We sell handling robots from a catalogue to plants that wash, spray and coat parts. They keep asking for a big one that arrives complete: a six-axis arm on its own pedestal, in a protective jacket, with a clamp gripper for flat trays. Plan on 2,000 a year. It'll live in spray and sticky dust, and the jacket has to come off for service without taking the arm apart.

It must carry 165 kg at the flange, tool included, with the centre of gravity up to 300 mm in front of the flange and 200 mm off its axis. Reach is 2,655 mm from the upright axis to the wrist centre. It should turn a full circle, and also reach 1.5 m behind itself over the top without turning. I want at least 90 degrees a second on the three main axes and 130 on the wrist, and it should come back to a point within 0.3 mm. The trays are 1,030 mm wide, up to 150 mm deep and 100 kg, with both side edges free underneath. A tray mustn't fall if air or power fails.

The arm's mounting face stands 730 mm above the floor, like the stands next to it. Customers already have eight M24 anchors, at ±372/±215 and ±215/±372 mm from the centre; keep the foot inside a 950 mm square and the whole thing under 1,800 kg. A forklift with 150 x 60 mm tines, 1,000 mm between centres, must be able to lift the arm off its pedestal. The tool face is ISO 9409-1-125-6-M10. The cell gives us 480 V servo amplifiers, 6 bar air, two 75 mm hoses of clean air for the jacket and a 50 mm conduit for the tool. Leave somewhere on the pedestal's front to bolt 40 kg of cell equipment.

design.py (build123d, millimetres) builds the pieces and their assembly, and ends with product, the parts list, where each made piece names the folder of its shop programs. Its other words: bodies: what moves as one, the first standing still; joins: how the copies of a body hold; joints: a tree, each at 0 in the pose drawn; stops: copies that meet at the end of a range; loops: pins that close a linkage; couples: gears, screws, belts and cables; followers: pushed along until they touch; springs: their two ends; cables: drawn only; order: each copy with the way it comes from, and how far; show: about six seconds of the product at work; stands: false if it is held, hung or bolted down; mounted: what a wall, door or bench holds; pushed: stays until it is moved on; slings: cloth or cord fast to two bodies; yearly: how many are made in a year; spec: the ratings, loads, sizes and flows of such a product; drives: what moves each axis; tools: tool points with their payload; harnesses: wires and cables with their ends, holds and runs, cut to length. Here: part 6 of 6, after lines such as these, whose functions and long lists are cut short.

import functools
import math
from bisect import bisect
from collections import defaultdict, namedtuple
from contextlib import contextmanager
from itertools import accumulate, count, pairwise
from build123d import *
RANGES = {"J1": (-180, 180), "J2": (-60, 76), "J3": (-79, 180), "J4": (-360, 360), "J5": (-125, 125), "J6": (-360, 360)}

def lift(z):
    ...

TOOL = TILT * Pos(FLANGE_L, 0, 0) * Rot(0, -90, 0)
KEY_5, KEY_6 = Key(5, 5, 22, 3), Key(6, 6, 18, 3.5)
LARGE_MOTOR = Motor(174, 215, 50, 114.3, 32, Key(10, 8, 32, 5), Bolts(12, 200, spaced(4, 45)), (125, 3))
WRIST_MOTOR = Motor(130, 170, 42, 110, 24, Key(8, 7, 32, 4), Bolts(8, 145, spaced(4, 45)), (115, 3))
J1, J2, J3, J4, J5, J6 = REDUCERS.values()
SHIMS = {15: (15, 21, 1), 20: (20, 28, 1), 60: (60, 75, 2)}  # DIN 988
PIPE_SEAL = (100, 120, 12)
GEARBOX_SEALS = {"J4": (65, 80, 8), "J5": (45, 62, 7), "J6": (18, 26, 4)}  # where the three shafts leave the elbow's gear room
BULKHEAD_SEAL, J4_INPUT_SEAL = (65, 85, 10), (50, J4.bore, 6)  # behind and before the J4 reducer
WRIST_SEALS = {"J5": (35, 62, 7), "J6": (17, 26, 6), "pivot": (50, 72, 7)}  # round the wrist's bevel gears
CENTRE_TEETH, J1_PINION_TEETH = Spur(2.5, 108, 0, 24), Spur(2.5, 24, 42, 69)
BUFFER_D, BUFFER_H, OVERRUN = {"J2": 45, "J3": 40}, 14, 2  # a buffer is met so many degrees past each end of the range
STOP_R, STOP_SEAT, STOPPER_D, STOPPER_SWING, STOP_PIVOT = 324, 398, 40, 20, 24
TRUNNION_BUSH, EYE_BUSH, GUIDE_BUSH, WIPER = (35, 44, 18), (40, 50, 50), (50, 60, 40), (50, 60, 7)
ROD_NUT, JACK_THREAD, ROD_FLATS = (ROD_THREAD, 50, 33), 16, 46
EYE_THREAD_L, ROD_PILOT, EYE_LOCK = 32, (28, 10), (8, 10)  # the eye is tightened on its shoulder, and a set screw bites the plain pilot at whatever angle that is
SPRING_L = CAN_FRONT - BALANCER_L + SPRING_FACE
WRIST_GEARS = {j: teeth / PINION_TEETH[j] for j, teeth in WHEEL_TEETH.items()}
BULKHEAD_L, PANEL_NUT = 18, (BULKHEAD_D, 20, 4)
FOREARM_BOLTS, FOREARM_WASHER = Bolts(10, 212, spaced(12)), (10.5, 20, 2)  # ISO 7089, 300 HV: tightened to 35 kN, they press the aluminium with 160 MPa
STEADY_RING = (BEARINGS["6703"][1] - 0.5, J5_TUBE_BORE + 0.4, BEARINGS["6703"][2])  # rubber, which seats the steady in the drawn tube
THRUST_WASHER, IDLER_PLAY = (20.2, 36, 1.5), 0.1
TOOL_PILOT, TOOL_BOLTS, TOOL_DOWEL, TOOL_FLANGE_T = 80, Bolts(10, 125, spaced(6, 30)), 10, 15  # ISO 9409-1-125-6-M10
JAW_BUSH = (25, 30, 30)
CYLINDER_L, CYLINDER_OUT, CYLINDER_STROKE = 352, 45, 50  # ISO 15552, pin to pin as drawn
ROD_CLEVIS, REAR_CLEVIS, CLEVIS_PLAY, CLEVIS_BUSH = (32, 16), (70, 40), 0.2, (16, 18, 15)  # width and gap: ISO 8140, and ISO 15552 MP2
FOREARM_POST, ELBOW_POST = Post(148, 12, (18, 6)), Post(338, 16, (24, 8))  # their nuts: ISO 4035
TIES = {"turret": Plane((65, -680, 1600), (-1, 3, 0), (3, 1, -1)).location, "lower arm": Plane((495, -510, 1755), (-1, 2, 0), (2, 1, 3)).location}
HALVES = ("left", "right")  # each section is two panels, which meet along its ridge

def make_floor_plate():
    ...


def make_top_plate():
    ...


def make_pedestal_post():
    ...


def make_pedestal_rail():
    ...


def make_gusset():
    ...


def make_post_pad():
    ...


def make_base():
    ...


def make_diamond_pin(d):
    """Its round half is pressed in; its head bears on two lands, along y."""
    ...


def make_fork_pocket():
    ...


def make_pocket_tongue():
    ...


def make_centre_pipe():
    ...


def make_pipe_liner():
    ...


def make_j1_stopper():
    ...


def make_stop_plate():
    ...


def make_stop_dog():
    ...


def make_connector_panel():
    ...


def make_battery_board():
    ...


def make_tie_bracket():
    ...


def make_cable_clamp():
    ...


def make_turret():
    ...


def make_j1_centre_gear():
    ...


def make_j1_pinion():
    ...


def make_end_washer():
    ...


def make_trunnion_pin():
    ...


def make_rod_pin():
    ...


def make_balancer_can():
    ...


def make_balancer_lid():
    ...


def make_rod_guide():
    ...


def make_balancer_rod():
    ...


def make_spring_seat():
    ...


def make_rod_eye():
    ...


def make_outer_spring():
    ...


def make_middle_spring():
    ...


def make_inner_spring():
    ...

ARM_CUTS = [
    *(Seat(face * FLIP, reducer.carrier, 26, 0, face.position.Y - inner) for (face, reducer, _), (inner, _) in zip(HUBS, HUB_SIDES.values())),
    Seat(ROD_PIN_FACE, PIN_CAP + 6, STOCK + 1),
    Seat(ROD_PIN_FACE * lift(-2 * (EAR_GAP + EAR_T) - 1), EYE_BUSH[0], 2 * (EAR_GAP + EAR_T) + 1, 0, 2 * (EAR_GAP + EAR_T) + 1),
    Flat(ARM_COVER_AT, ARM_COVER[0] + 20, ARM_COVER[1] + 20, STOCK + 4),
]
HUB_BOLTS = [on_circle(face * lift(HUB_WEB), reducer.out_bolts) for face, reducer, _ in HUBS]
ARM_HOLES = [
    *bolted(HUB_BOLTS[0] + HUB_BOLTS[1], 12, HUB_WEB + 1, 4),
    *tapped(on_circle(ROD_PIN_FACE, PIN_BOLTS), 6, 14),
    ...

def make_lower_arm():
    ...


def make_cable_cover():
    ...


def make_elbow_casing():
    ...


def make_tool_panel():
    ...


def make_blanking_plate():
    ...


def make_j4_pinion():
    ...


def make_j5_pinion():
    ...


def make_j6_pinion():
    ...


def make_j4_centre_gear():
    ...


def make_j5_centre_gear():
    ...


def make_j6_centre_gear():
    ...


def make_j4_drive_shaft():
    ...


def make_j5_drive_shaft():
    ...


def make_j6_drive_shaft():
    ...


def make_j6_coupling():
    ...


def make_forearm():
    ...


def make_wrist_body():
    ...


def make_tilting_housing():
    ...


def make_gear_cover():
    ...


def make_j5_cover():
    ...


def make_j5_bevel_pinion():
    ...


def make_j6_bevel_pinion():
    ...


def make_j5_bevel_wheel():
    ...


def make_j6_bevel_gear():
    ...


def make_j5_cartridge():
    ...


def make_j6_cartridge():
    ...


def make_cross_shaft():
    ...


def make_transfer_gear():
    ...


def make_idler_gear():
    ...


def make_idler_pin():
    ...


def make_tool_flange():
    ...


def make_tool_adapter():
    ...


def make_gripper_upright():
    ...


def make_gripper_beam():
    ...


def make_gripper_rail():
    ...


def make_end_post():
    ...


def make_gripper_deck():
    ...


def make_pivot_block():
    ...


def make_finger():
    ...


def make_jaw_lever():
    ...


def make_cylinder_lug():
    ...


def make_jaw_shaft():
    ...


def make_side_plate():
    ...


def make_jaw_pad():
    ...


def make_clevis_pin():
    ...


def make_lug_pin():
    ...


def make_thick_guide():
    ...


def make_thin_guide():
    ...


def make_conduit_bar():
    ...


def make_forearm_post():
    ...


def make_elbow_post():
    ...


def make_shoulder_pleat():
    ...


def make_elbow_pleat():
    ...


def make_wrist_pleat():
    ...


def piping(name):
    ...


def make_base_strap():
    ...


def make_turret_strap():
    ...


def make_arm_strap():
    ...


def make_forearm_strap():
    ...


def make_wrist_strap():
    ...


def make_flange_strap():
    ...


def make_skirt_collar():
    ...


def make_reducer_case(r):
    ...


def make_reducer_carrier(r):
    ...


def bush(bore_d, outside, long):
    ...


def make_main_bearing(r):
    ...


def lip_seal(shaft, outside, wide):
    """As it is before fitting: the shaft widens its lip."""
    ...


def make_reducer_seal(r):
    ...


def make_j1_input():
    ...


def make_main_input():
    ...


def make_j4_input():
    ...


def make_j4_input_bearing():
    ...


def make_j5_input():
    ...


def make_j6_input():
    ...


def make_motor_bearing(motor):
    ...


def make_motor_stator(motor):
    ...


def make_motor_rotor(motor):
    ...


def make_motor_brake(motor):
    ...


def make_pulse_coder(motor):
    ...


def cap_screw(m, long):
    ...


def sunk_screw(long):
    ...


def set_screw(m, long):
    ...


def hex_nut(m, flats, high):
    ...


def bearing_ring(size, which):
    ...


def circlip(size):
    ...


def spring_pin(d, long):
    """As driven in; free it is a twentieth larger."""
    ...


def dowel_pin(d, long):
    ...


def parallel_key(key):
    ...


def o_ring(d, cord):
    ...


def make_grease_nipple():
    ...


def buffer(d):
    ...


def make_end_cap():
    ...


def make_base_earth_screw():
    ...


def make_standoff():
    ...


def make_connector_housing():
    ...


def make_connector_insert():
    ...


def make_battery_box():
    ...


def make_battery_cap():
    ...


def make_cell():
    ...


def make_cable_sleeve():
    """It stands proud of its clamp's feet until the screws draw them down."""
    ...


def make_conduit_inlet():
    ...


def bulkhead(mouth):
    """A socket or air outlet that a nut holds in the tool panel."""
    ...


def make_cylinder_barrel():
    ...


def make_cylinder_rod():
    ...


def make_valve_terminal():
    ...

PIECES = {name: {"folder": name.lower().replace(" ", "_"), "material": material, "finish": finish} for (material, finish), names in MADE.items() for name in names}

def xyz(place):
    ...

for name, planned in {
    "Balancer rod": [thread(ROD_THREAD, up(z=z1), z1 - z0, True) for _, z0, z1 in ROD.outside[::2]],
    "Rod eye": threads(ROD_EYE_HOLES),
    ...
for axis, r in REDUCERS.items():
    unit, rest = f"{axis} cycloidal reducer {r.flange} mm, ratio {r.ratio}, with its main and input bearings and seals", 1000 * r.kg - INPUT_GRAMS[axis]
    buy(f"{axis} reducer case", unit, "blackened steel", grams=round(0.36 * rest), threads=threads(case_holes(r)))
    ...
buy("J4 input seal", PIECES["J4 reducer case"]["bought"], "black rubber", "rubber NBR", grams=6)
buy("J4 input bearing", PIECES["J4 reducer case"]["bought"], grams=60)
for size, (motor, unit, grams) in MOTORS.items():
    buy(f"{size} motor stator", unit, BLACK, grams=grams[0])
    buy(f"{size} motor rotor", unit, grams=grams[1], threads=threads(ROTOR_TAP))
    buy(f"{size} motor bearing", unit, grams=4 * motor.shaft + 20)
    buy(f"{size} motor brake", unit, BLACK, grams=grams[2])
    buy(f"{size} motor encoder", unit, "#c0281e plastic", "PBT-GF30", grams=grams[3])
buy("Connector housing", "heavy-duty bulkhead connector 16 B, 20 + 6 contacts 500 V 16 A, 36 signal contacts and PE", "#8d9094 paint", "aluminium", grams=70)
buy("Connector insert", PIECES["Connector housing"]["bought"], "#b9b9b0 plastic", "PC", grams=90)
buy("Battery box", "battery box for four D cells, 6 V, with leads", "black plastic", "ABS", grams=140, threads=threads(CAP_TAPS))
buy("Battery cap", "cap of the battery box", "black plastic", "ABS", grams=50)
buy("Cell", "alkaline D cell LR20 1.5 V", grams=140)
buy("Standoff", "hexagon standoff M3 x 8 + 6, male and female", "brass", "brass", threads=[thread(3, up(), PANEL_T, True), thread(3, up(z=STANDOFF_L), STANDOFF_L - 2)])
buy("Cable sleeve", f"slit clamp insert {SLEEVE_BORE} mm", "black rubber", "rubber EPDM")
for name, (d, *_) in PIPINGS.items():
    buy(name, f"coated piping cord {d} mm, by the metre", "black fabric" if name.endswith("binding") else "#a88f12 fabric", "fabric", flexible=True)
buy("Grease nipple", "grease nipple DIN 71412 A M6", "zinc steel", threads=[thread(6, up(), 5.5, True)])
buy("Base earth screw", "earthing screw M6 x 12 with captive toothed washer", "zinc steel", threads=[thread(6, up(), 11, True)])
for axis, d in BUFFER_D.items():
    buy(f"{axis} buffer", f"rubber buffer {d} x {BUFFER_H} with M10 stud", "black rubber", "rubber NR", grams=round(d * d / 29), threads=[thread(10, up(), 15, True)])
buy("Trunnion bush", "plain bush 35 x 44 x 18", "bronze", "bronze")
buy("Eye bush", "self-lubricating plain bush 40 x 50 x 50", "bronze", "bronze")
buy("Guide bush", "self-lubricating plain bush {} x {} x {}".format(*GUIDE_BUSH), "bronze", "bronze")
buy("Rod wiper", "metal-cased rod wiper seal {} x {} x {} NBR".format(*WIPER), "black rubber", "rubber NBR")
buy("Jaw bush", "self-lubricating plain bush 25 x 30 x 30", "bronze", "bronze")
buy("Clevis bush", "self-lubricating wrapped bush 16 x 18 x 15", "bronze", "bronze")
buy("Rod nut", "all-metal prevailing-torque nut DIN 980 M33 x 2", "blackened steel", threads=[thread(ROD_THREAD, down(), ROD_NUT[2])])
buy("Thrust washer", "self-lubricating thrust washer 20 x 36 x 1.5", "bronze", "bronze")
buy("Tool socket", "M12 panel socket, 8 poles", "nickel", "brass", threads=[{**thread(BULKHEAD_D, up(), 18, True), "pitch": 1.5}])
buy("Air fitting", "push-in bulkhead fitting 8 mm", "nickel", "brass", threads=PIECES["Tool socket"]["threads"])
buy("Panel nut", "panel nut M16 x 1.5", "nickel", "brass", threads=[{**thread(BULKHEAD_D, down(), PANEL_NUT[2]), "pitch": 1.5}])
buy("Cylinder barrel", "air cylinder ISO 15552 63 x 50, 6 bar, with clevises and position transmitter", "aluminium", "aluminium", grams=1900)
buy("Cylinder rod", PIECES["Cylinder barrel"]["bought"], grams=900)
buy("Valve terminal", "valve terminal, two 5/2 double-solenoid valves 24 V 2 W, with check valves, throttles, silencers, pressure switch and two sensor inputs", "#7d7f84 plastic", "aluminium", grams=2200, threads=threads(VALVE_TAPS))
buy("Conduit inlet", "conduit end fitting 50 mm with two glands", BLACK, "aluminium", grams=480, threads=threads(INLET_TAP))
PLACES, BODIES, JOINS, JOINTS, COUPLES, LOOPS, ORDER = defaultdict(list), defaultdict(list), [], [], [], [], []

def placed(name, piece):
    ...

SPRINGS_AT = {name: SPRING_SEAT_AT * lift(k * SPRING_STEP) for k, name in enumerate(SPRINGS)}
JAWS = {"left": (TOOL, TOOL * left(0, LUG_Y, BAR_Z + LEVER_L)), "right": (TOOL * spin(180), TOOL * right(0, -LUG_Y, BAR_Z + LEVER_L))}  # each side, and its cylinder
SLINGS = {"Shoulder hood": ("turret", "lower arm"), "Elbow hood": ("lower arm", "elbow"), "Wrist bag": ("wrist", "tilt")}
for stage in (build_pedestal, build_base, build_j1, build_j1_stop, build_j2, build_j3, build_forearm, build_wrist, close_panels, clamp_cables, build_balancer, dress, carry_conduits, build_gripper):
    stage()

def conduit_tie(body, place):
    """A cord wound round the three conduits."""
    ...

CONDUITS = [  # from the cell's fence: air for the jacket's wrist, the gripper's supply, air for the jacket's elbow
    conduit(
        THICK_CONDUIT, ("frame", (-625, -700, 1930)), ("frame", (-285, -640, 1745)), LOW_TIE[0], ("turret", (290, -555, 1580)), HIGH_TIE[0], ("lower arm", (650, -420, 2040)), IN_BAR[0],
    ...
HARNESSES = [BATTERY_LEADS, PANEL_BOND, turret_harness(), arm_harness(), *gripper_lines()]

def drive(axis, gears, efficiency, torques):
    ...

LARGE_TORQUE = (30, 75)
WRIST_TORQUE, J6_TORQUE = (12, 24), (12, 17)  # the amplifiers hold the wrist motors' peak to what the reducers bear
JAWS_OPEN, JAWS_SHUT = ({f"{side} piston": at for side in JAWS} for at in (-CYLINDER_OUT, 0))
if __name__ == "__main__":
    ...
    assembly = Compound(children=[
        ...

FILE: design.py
        *placed("Floor plate", make_floor_plate()),  # Floor plate
        *placed("Pedestal post", make_pedestal_post()),  # Pedestal post
        *placed("Pedestal rail", make_pedestal_rail()),  # Pedestal rail
        *placed("Gusset", make_gusset()),  # Gusset
        *placed("Top plate", make_top_plate()),  # Top plate
        *placed("Post pad", make_post_pad()),  # Post pad
        *placed("Screw M16x50", cap_screw(16, 50)),  # Screw M16x50
        *placed("Base", make_base()),  # Base
        *placed("Dowel 16x40", dowel_pin(16, 40)),  # Dowel 16x40
        *placed("Diamond pin 16x40", make_diamond_pin(16)),  # Diamond pin 16x40
        *placed("Screw M20x45", cap_screw(20, 45)),  # Screw M20x45
        *placed("Pocket tongue", make_pocket_tongue()),  # Pocket tongue
        *placed("Fork pocket", make_fork_pocket()),  # Fork pocket
        *placed("Screw M12x40", cap_screw(12, 40)),  # Screw M12x40
        *placed("Centre pipe", make_centre_pipe()),  # Centre pipe
        *placed("O-ring 95x3", o_ring(95, 3)),  # O-ring 95x3
        *placed("Screw M6x20", cap_screw(6, 20)),  # Screw M6x20
        *placed("Dowel 10x20", dowel_pin(10, 20)),  # Dowel 10x20
        *placed("Diamond pin 10x20", make_diamond_pin(10)),  # Diamond pin 10x20
        *placed("J1 reducer case", make_reducer_case(J1)),  # J1 reducer case
        *placed("J1 reducer carrier", make_reducer_carrier(J1)),  # J1 reducer carrier
        *placed("J1 reducer input", make_j1_input()),  # J1 reducer input
        *placed("J1 reducer seal", make_reducer_seal(J1)),  # J1 reducer seal
        *placed("J1 main bearing", make_main_bearing(J1)),  # J1 main bearing
        *placed("O-ring 320x4", o_ring(320, 4)),  # O-ring 320x4
        *placed("Screw M16x130", cap_screw(16, 130)),  # Screw M16x130
        *placed("J1 centre gear", make_j1_centre_gear()),  # J1 centre gear
        *placed("Bearing 6822 inner ring", bearing_ring("6822", "inner")),  # Bearing 6822 inner ring
        *placed("Bearing 6822 outer ring", bearing_ring("6822", "outer")),  # Bearing 6822 outer ring
        *placed("Turret", make_turret()),  # Turret
        *placed("Seal 100x120", lip_seal(*PIPE_SEAL)),  # Seal 100x120
        *placed("Spring pin 10x50", spring_pin(10, 50)),  # Spring pin 10x50
        *placed("Pipe liner", make_pipe_liner()),  # Pipe liner
        *placed("Screw M12x50", cap_screw(12, 50)),  # Screw M12x50
        *placed("Large motor stator", make_motor_stator(LARGE_MOTOR)),  # Large motor stator
        *placed("Large motor rotor", make_motor_rotor(LARGE_MOTOR)),  # Large motor rotor
        *placed("Large motor brake", make_motor_brake(LARGE_MOTOR)),  # Large motor brake
        *placed("Large motor encoder", make_pulse_coder(LARGE_MOTOR)),  # Large motor encoder
        *placed("Large motor bearing", make_motor_bearing(LARGE_MOTOR)),  # Large motor bearing
        *placed("O-ring 125x3", o_ring(125, 3)),  # O-ring 125x3
        *placed("J1 pinion", make_j1_pinion()),  # J1 pinion
        *placed("End washer", make_end_washer()),  # End washer
        *placed("Screw M8x25", cap_screw(8, 25)),  # Screw M8x25
        *placed("Screw M12x30", cap_screw(12, 30)),  # Screw M12x30
        *placed("Grease nipple", make_grease_nipple()),  # Grease nipple
        *placed("Screw M12x16", cap_screw(12, 16)),  # Screw M12x16
        *placed("J2 buffer", buffer(BUFFER_D["J2"])),  # J2 buffer
        *placed("Tie bracket", make_tie_bracket()),  # Tie bracket
        *placed("Screw M6x12", cap_screw(6, 12)),  # Screw M6x12
        *placed("Stop dog", make_stop_dog()),  # Stop dog
        *placed("Screw M16x40", cap_screw(16, 40)),  # Screw M16x40
        *placed("Stop plate", make_stop_plate()),  # Stop plate
        *placed("J1 stopper", make_j1_stopper()),  # J1 stopper
        *placed("Dowel 16x60", dowel_pin(16, 60)),  # Dowel 16x60
        *placed("Screw M16x100", cap_screw(16, 100)),  # Screw M16x100
        *placed("J2 reducer case", make_reducer_case(J2)),  # J2 reducer case
        *placed("J2 reducer carrier", make_reducer_carrier(J2)),  # J2 reducer carrier
        *placed("J2 reducer input", make_main_input()),  # J2 reducer input
        *placed("J2 reducer seal", make_reducer_seal(J2)),  # J2 reducer seal
        *placed("J2 main bearing", make_main_bearing(J2)),  # J2 main bearing
        *placed("O-ring 310x4", o_ring(310, 4)),  # O-ring 310x4
        *placed("Screw M8x65", cap_screw(8, 65)),  # Screw M8x65
        *placed("Lower arm", make_lower_arm()),  # Lower arm
        *placed("Screw M12x45", cap_screw(12, 45)),  # Screw M12x45
        *placed("Elbow casing", make_elbow_casing()),  # Elbow casing
        *placed("J3 buffer", buffer(BUFFER_D["J3"])),  # J3 buffer
        *placed("J3 reducer case", make_reducer_case(J3)),  # J3 reducer case
        *placed("J3 reducer carrier", make_reducer_carrier(J3)),  # J3 reducer carrier
        *placed("J3 reducer input", make_main_input()),  # J3 reducer input
        *placed("J3 reducer seal", make_reducer_seal(J3)),  # J3 reducer seal
        *placed("J3 main bearing", make_main_bearing(J3)),  # J3 main bearing
        *placed("O-ring 248x4", o_ring(248, 4)),  # O-ring 248x4
        *placed("Forearm", make_forearm()),  # Forearm
        *placed("O-ring 165x3", o_ring(165, 3)),  # O-ring 165x3
        *placed("Diamond pin 8x16", make_diamond_pin(8)),  # Diamond pin 8x16
        *placed("Seal 65x85", lip_seal(*BULKHEAD_SEAL)),  # Seal 65x85
        *placed("J4 drive shaft", make_j4_drive_shaft()),  # J4 drive shaft
        *placed("Bearing 6911 inner ring", bearing_ring("6911", "inner")),  # Bearing 6911 inner ring
        *placed("Bearing 6911 outer ring", bearing_ring("6911", "outer")),  # Bearing 6911 outer ring
        *placed("Key 5", parallel_key(KEY_5)),  # Key 5
        *placed("Circlip 80", circlip(80)),  # Circlip 80
        *placed("Seal 65x80", lip_seal(*GEARBOX_SEALS["J4"])),  # Seal 65x80
        *placed("J4 centre gear", make_j4_centre_gear()),  # J4 centre gear
        *placed("J5 drive shaft", make_j5_drive_shaft()),  # J5 drive shaft
        *placed("Bearing 6007 inner ring", bearing_ring("6007", "inner")),  # Bearing 6007 inner ring
        *placed("Bearing 6007 outer ring", bearing_ring("6007", "outer")),  # Bearing 6007 outer ring
        *placed("Circlip 62", circlip(62)),  # Circlip 62
        *placed("Seal 45x62", lip_seal(*GEARBOX_SEALS["J5"])),  # Seal 45x62
        *placed("J5 centre gear", make_j5_centre_gear()),  # J5 centre gear
        *placed("Circlip 34", circlip(34)),  # Circlip 34
        *placed("J6 drive shaft", make_j6_drive_shaft()),  # J6 drive shaft
        *placed("Bearing 6703 inner ring", bearing_ring("6703", "inner")),  # Bearing 6703 inner ring
        *placed("Bearing 6703 outer ring", bearing_ring("6703", "outer")),  # Bearing 6703 outer ring
        *placed("Steady ring", bush(*STEADY_RING)),  # Steady ring
        *placed("Bearing 6803 inner ring", bearing_ring("6803", "inner")),  # Bearing 6803 inner ring
        *placed("Bearing 6803 outer ring", bearing_ring("6803", "outer")),  # Bearing 6803 outer ring
        *placed("J6 coupling", make_j6_coupling()),  # J6 coupling
        *placed("Spring pin 4x22", spring_pin(4, 22)),  # Spring pin 4x22
        *placed("Seal 18x26", lip_seal(*GEARBOX_SEALS["J6"])),  # Seal 18x26
        *placed("J6 centre gear", make_j6_centre_gear()),  # J6 centre gear
        *placed("Shim 15", bush(*SHIMS[15])),  # Shim 15
        *placed("Bearing 6002 inner ring", bearing_ring("6002", "inner")),  # Bearing 6002 inner ring
        *placed("Bearing 6002 outer ring", bearing_ring("6002", "outer")),  # Bearing 6002 outer ring
        *placed("Circlip 15", circlip(15)),  # Circlip 15
        *placed("Circlip 32", circlip(32)),  # Circlip 32
        *placed("End cap", make_end_cap()),  # End cap
        *placed("Washer M10", bush(*FOREARM_WASHER)),  # Washer M10
        *placed("Screw M10x40", cap_screw(10, 40)),  # Screw M10x40
        *placed("Wrist motor stator", make_motor_stator(WRIST_MOTOR)),  # Wrist motor stator
        *placed("Wrist motor rotor", make_motor_rotor(WRIST_MOTOR)),  # Wrist motor rotor
        *placed("Wrist motor brake", make_motor_brake(WRIST_MOTOR)),  # Wrist motor brake
        *placed("Wrist motor encoder", make_pulse_coder(WRIST_MOTOR)),  # Wrist motor encoder
        *placed("Wrist motor bearing", make_motor_bearing(WRIST_MOTOR)),  # Wrist motor bearing
        *placed("O-ring 115x3", o_ring(115, 3)),  # O-ring 115x3
        *placed("J4 pinion", make_j4_pinion()),  # J4 pinion
        *placed("Screw M8x55", cap_screw(8, 55)),  # Screw M8x55
        *placed("Screw M8x30", cap_screw(8, 30)),  # Screw M8x30
        *placed("J5 pinion", make_j5_pinion()),  # J5 pinion
        *placed("J6 pinion", make_j6_pinion()),  # J6 pinion
        *placed("J4 reducer case", make_reducer_case(J4)),  # J4 reducer case
        *placed("J4 reducer carrier", make_reducer_carrier(J4)),  # J4 reducer carrier
        *placed("J4 reducer input", make_j4_input()),  # J4 reducer input
        *placed("J4 reducer seal", make_reducer_seal(J4)),  # J4 reducer seal
        *placed("J4 main bearing", make_main_bearing(J4)),  # J4 main bearing
        *placed("J4 input bearing", make_j4_input_bearing()),  # J4 input bearing
        *placed("J4 input seal", lip_seal(*J4_INPUT_SEAL)),  # J4 input seal
        *placed("O-ring 112x2", o_ring(112, 2)),  # O-ring 112x2
        *placed("O-ring 170x2", o_ring(170, 2)),  # O-ring 170x2
        *placed("Wrist body", make_wrist_body()),  # Wrist body
        *placed("J5 cartridge", make_j5_cartridge()),  # J5 cartridge
        *placed("J5 bevel pinion", make_j5_bevel_pinion()),  # J5 bevel pinion
        *placed("Circlip 35", circlip(35)),  # Circlip 35
        *placed("Seal 35x62", lip_seal(*WRIST_SEALS["J5"])),  # Seal 35x62
        *placed("Bearing 6004 inner ring", bearing_ring("6004", "inner")),  # Bearing 6004 inner ring
        *placed("Bearing 6004 outer ring", bearing_ring("6004", "outer")),  # Bearing 6004 outer ring
        *placed("Bearing 6004 cage", bearing_ring("6004", "cage")),  # Bearing 6004 cage
        *placed("J6 bevel pinion", make_j6_bevel_pinion()),  # J6 bevel pinion
        *placed("Circlip 17", circlip(17)),  # Circlip 17
        *placed("Seal 17x26", lip_seal(*WRIST_SEALS["J6"])),  # Seal 17x26
        *placed("Screw M5x16", cap_screw(5, 16)),  # Screw M5x16
        *placed("Bearing 6910 inner ring", bearing_ring("6910", "inner")),  # Bearing 6910 inner ring
        *placed("Bearing 6910 outer ring", bearing_ring("6910", "outer")),  # Bearing 6910 outer ring
        *placed("Seal 50x72", lip_seal(*WRIST_SEALS["pivot"])),  # Seal 50x72
        *placed("Tilting housing", make_tilting_housing()),  # Tilting housing
        *placed("J5 bevel wheel", make_j5_bevel_wheel()),  # J5 bevel wheel
        *placed("Bearing 6009 inner ring", bearing_ring("6009", "inner")),  # Bearing 6009 inner ring
        *placed("Bearing 6009 outer ring", bearing_ring("6009", "outer")),  # Bearing 6009 outer ring
        *placed("Shim 60", bush(*SHIMS[60])),  # Shim 60
        *placed("J5 reducer case", make_reducer_case(J5)),  # J5 reducer case
        *placed("J5 reducer carrier", make_reducer_carrier(J5)),  # J5 reducer carrier
        *placed("J5 reducer input", make_j5_input()),  # J5 reducer input
        *placed("J5 reducer seal", make_reducer_seal(J5)),  # J5 reducer seal
        *placed("J5 main bearing", make_main_bearing(J5)),  # J5 main bearing
        *placed("Screw M6x30", cap_screw(6, 30)),  # Screw M6x30
        *placed("J5 cover", make_j5_cover()),  # J5 cover
        *placed("Screw M8x45", cap_screw(8, 45)),  # Screw M8x45
        *placed("Screw M6x8", cap_screw(6, 8)),  # Screw M6x8
        *placed("J6 cartridge", make_j6_cartridge()),  # J6 cartridge
        *placed("Cross shaft", make_cross_shaft()),  # Cross shaft
        *placed("Bearing 32004 inner ring", bearing_ring("32004", "inner")),  # Bearing 32004 inner ring
        *placed("Bearing 32004 outer ring", bearing_ring("32004", "outer")),  # Bearing 32004 outer ring
        *placed("Shim 20", bush(*SHIMS[20])),  # Shim 20
        *placed("Key 6", parallel_key(KEY_6)),  # Key 6
        *placed("Screw M4x12", cap_screw(4, 12)),  # Screw M4x12
        *placed("Transfer gear", make_transfer_gear()),  # Transfer gear
        *placed("Circlip 20", circlip(20)),  # Circlip 20
        *placed("Idler pin", make_idler_pin()),  # Idler pin
        *placed("Thrust washer", bush(*THRUST_WASHER)),  # Thrust washer
        *placed("Idler gear", make_idler_gear()),  # Idler gear
        *placed("Bearing NKI20 inner ring", bearing_ring("NKI20", "inner")),  # Bearing NKI20 inner ring
        *placed("Bearing NKI20 outer ring", bearing_ring("NKI20", "outer")),  # Bearing NKI20 outer ring
        *placed("Gear cover", make_gear_cover()),  # Gear cover
        *placed("J6 reducer case", make_reducer_case(J6)),  # J6 reducer case
        *placed("J6 reducer carrier", make_reducer_carrier(J6)),  # J6 reducer carrier
        *placed("J6 reducer input", make_j6_input()),  # J6 reducer input
        *placed("J6 reducer seal", make_reducer_seal(J6)),  # J6 reducer seal
        *placed("J6 main bearing", make_main_bearing(J6)),  # J6 main bearing
        *placed("O-ring 75x2", o_ring(75, 2)),  # O-ring 75x2
        *placed("O-ring 138x3", o_ring(138, 3)),  # O-ring 138x3
        *placed("J6 bevel gear", make_j6_bevel_gear()),  # J6 bevel gear
        *placed("Tool flange", make_tool_flange()),  # Tool flange
        *placed("Screw M8x20", cap_screw(8, 20)),  # Screw M8x20
        *placed("Base earth screw", make_base_earth_screw()),  # Base earth screw
        *placed("Connector panel", make_connector_panel()),  # Connector panel
        *placed("Connector housing", make_connector_housing()),  # Connector housing
        *placed("Connector insert", make_connector_insert()),  # Connector insert
        *placed("Screw M4x10", cap_screw(4, 10)),  # Screw M4x10
        *placed("Air fitting", bulkhead(8)),  # Air fitting
        *placed("Panel nut", hex_nut(*PANEL_NUT)),  # Panel nut
        *placed("Screw M6x10", cap_screw(6, 10)),  # Screw M6x10
        *placed("Earth screw", cap_screw(5, 6)),  # Earth screw
        *placed("Standoff", make_standoff()),  # Standoff
        *placed("Battery board", make_battery_board()),  # Battery board
        *placed("Screw M3x6", cap_screw(3, 6)),  # Screw M3x6
        *placed("Battery box", make_battery_box()),  # Battery box
        *placed("Cell", make_cell()),  # Cell
        *placed("Battery cap", make_battery_cap()),  # Battery cap
        *placed("Screw M6x16", cap_screw(6, 16)),  # Screw M6x16
        *placed("Tool panel", make_tool_panel()),  # Tool panel

        *placed("Blanking plate", make_blanking_plate()),  # Blanking plate
        *placed("Tool socket", bulkhead(12)),  # Tool socket
        *placed("Cable sleeve", make_cable_sleeve()),  # Cable sleeve
        *placed("Cable clamp", make_cable_clamp()),  # Cable clamp
        *placed("Cable cover", make_cable_cover()),  # Cable cover
        *placed("Balancer can", make_balancer_can()),  # Balancer can
        *placed("Trunnion bush", bush(*TRUNNION_BUSH)),  # Trunnion bush
        *placed("Rod guide", make_rod_guide()),  # Rod guide
        *placed("Guide bush", bush(*GUIDE_BUSH)),  # Guide bush
        *placed("Rod wiper", lip_seal(*WIPER)),  # Rod wiper
        *placed("Outer spring", make_outer_spring()),  # Outer spring
        *placed("Middle spring", make_middle_spring()),  # Middle spring
        *placed("Inner spring", make_inner_spring()),  # Inner spring
        *placed("Balancer rod", make_balancer_rod()),  # Balancer rod
        *placed("Spring seat", make_spring_seat()),  # Spring seat
        *placed("Rod nut", hex_nut(*ROD_NUT)),  # Rod nut
        *placed("Rod eye", make_rod_eye()),  # Rod eye
        *placed("Eye bush", bush(*EYE_BUSH)),  # Eye bush
        *placed("Set screw M8x10", set_screw(*EYE_LOCK)),  # Set screw M8x10
        *placed("Balancer lid", make_balancer_lid()),  # Balancer lid
        *placed("Screw M16x20", cap_screw(16, 20)),  # Screw M16x20
        *placed("Trunnion pin", make_trunnion_pin()),  # Trunnion pin
        *placed("Rod pin", make_rod_pin()),  # Rod pin
        *placed("Base strap", make_base_strap()),  # Base strap
        *placed("Turret strap", make_turret_strap()),  # Turret strap
        *placed("Arm strap", make_arm_strap()),  # Arm strap
        *placed("Forearm strap", make_forearm_strap()),  # Forearm strap
        *placed("Wrist strap", make_wrist_strap()),  # Wrist strap
        *placed("Flange strap", make_flange_strap()),  # Flange strap
        *placed("Skirt collar", make_skirt_collar()),  # Skirt collar
        *placed("Shoulder pleat", make_shoulder_pleat()),  # Shoulder pleat
        *placed("Elbow pleat", make_elbow_pleat()),  # Elbow pleat
        *placed("Wrist pleat", make_wrist_pleat()),  # Wrist pleat
        *placed("Shoulder piping", piping("Shoulder piping")),  # Shoulder piping
        *placed("Elbow piping", piping("Elbow piping")),  # Elbow piping
        *placed("Flap binding", piping("Flap binding")),  # Flap binding
        *placed("Front skirt piping", piping("Front skirt piping")),  # Front skirt piping
        *placed("Rear skirt piping", piping("Rear skirt piping")),  # Rear skirt piping
        *placed("Elbow binding", piping("Elbow binding")),  # Elbow binding
        *placed("Wrist binding", piping("Wrist binding")),  # Wrist binding
        *placed("Elbow post", make_elbow_post()),  # Elbow post
        *placed("Lock nut M16", hex_nut(ELBOW_POST.stud, *ELBOW_POST.nut)),  # Lock nut M16
        *placed("Conduit bar", make_conduit_bar()),  # Conduit bar
        *placed("Forearm post", make_forearm_post()),  # Forearm post
        *placed("Lock nut M12", hex_nut(FOREARM_POST.stud, *FOREARM_POST.nut)),  # Lock nut M12
        *placed("Thin guide", make_thin_guide()),  # Thin guide
        *placed("Thick guide", make_thick_guide()),  # Thick guide
        *placed("Tool adapter", make_tool_adapter()),  # Tool adapter
        *placed("Gripper upright", make_gripper_upright()),  # Gripper upright
        *placed("Screw M10x30", cap_screw(10, 30)),  # Screw M10x30
        *placed("Gripper deck", make_gripper_deck()),  # Gripper deck
        *placed("Gripper beam", make_gripper_beam()),  # Gripper beam
        *placed("Gripper rail", make_gripper_rail()),  # Gripper rail
        *placed("Screw M8x35", cap_screw(8, 35)),  # Screw M8x35
        *placed("Jaw shaft", make_jaw_shaft()),  # Jaw shaft
        *placed("Jaw lever", make_jaw_lever()),  # Jaw lever
        *placed("Clevis bush", bush(*CLEVIS_BUSH)),  # Clevis bush
        *placed("Finger", make_finger()),  # Finger
        *placed("Pivot block", make_pivot_block()),  # Pivot block
        *placed("Jaw bush", bush(*JAW_BUSH)),  # Jaw bush
        *placed("Side plate", make_side_plate()),  # Side plate
        *placed("Jaw pad", make_jaw_pad()),  # Jaw pad
        *placed("End post", make_end_post()),  # End post
        *placed("Sunk screw M6x16", sunk_screw(16)),  # Sunk screw M6x16
        *placed("Screw M8x90", cap_screw(8, 90)),  # Screw M8x90
        *placed("Cylinder lug", make_cylinder_lug()),  # Cylinder lug
        *placed("Cylinder barrel", make_cylinder_barrel()),  # Cylinder barrel
        *placed("Cylinder rod", make_cylinder_rod()),  # Cylinder rod
        *placed("Lug pin", make_lug_pin()),  # Lug pin
        *placed("Circlip 16", circlip(16)),  # Circlip 16
        *placed("Clevis pin", make_clevis_pin()),  # Clevis pin
        *placed("Valve terminal", make_valve_terminal()),  # Valve terminal
        *placed("Conduit inlet", make_conduit_inlet()),  # Conduit inlet
    ])

product = {
    "name": "Six-axis handling robot, 165 kg, jacketed, on a pedestal",
    "yearly": 2000,
    "pieces": PIECES,
    "bodies": dict(BODIES),
    "joins": JOINS,
    "joints": JOINTS,
    "loops": LOOPS,
    "couples": COUPLES,
    "stops": [
        *({"joint": "J1 stopper", "at": at, "between": ["J1 stopper-1", "Stop plate-1"]} for at in (-STOPPER_SWING, STOPPER_SWING)),
        *({"joint": f"{side} piston", "at": at, "between": [f"Cylinder rod-{k}", f"Cylinder barrel-{k}"]} for k, side in enumerate(JAWS, 1) for at in (-CYLINDER_OUT, CYLINDER_STROKE - CYLINDER_OUT)),
    ],
    "followers": [{"joint": "J1 stopper", "between": ["J1 stopper-1", "Stop dog-1"], "pushed": True}],
    "springs": [{"copy": f"{name} spring-1", "from": ["balancer rod", xyz(place)], "to": ["balancer", xyz(place * lift(SPRING_L))]} for name, place in SPRINGS_AT.items()],
    "slings": [[f"{name} {half}-1", *bodies] for name, bodies in SLINGS.items() for half in HALVES],
    "drives": [
        drive("J1", CENTRE_TEETH.teeth / J1_PINION_TEETH.teeth, 0.85, LARGE_TORQUE),
        drive("J2", 1, 0.85, LARGE_TORQUE),
        drive("J3", 1, 0.85, LARGE_TORQUE),
        drive("J4", WRIST_GEARS["J4"], 0.75, WRIST_TORQUE),
        {**drive("J5", WRIST_GEARS["J5"], 0.75, WRIST_TORQUE), "with": "J4"},
        {**drive("J6", WRIST_GEARS["J6"], 0.7, J6_TORQUE), "with": "J5"},  # and with J4
        *({"joint": f"{side} piston", "by": [f"Cylinder barrel-{k}", f"Cylinder rod-{k}"], "rated": 1680, "peak": 1870, "speed": 200} for k, side in enumerate(JAWS, 1)),
    ],
    "tools": [{"on": "Tool flange-1", "at": xyz(TOOL), "payload_kg": 165}],
    # Rails, all but the cells' 6 V from the controller's cabinet, whose stop buttons drop the servo contactor and the brakes:
    #   480 V 3-phase from six servo amplifiers, each with its current trip: J1 to J3 16 A (40 A peak), J4 to J6 7 A (14 A peak), by each motor's power plug
    #   PE to each motor by the same plug, and from each connector to a screw of its own in the base casting, to which the panel is bonded
    #   90 V DC 0.4 A from the brake outputs to each brake, by the same plug
    #   5 V 0.3 A and the serial pair to each pulse coder, by its signal plug
    #   6 V 0.3 mA from the four cells, through the battery board's fuse and diode, to each pulse coder, by the same plug
    #   24 V 1 A and four signals to the tool socket; 24 V 0.2 A and air at 6 bar to the gripper's valves, by the thin conduit
    "cables": CONDUITS + [conduit_tie(*tie) for tie in TIES.items()],
    "harnesses": HARNESSES,
    "order": ORDER,
    "show": [
        {"move": {"J2": 6, "J3": 14, "J5": -8, **JAWS_OPEN}, "seconds": 1},
        {"move": {"J2": 20, "J3": 16, "J5": 4}, "seconds": 1},
        {"move": JAWS_SHUT, "seconds": 0.5},
        {"move": {"J1": 15, "J2": -3, "J3": 14, "J5": -17}, "seconds": 1.2},
        {"move": {"J1": 45, "J2": 8, "J3": 18, "J4": 35, "J5": 15, "J6": 90}, "seconds": 1.3},
        {"move": JAWS_OPEN, "seconds": 0.5},
        {"move": {**dict.fromkeys(RANGES, 0), **JAWS_SHUT}, "seconds": 1.5},
    ],
    "stands": False,
    "mounted": ["Floor plate-1"],  # by eight M24 anchors, which belong to the floor
    "spec": {
        "grams": 1590000,
        "mates": [["Tool flange-1", f"PCD {TOOL_BOLTS.circle}"]],
    },
}
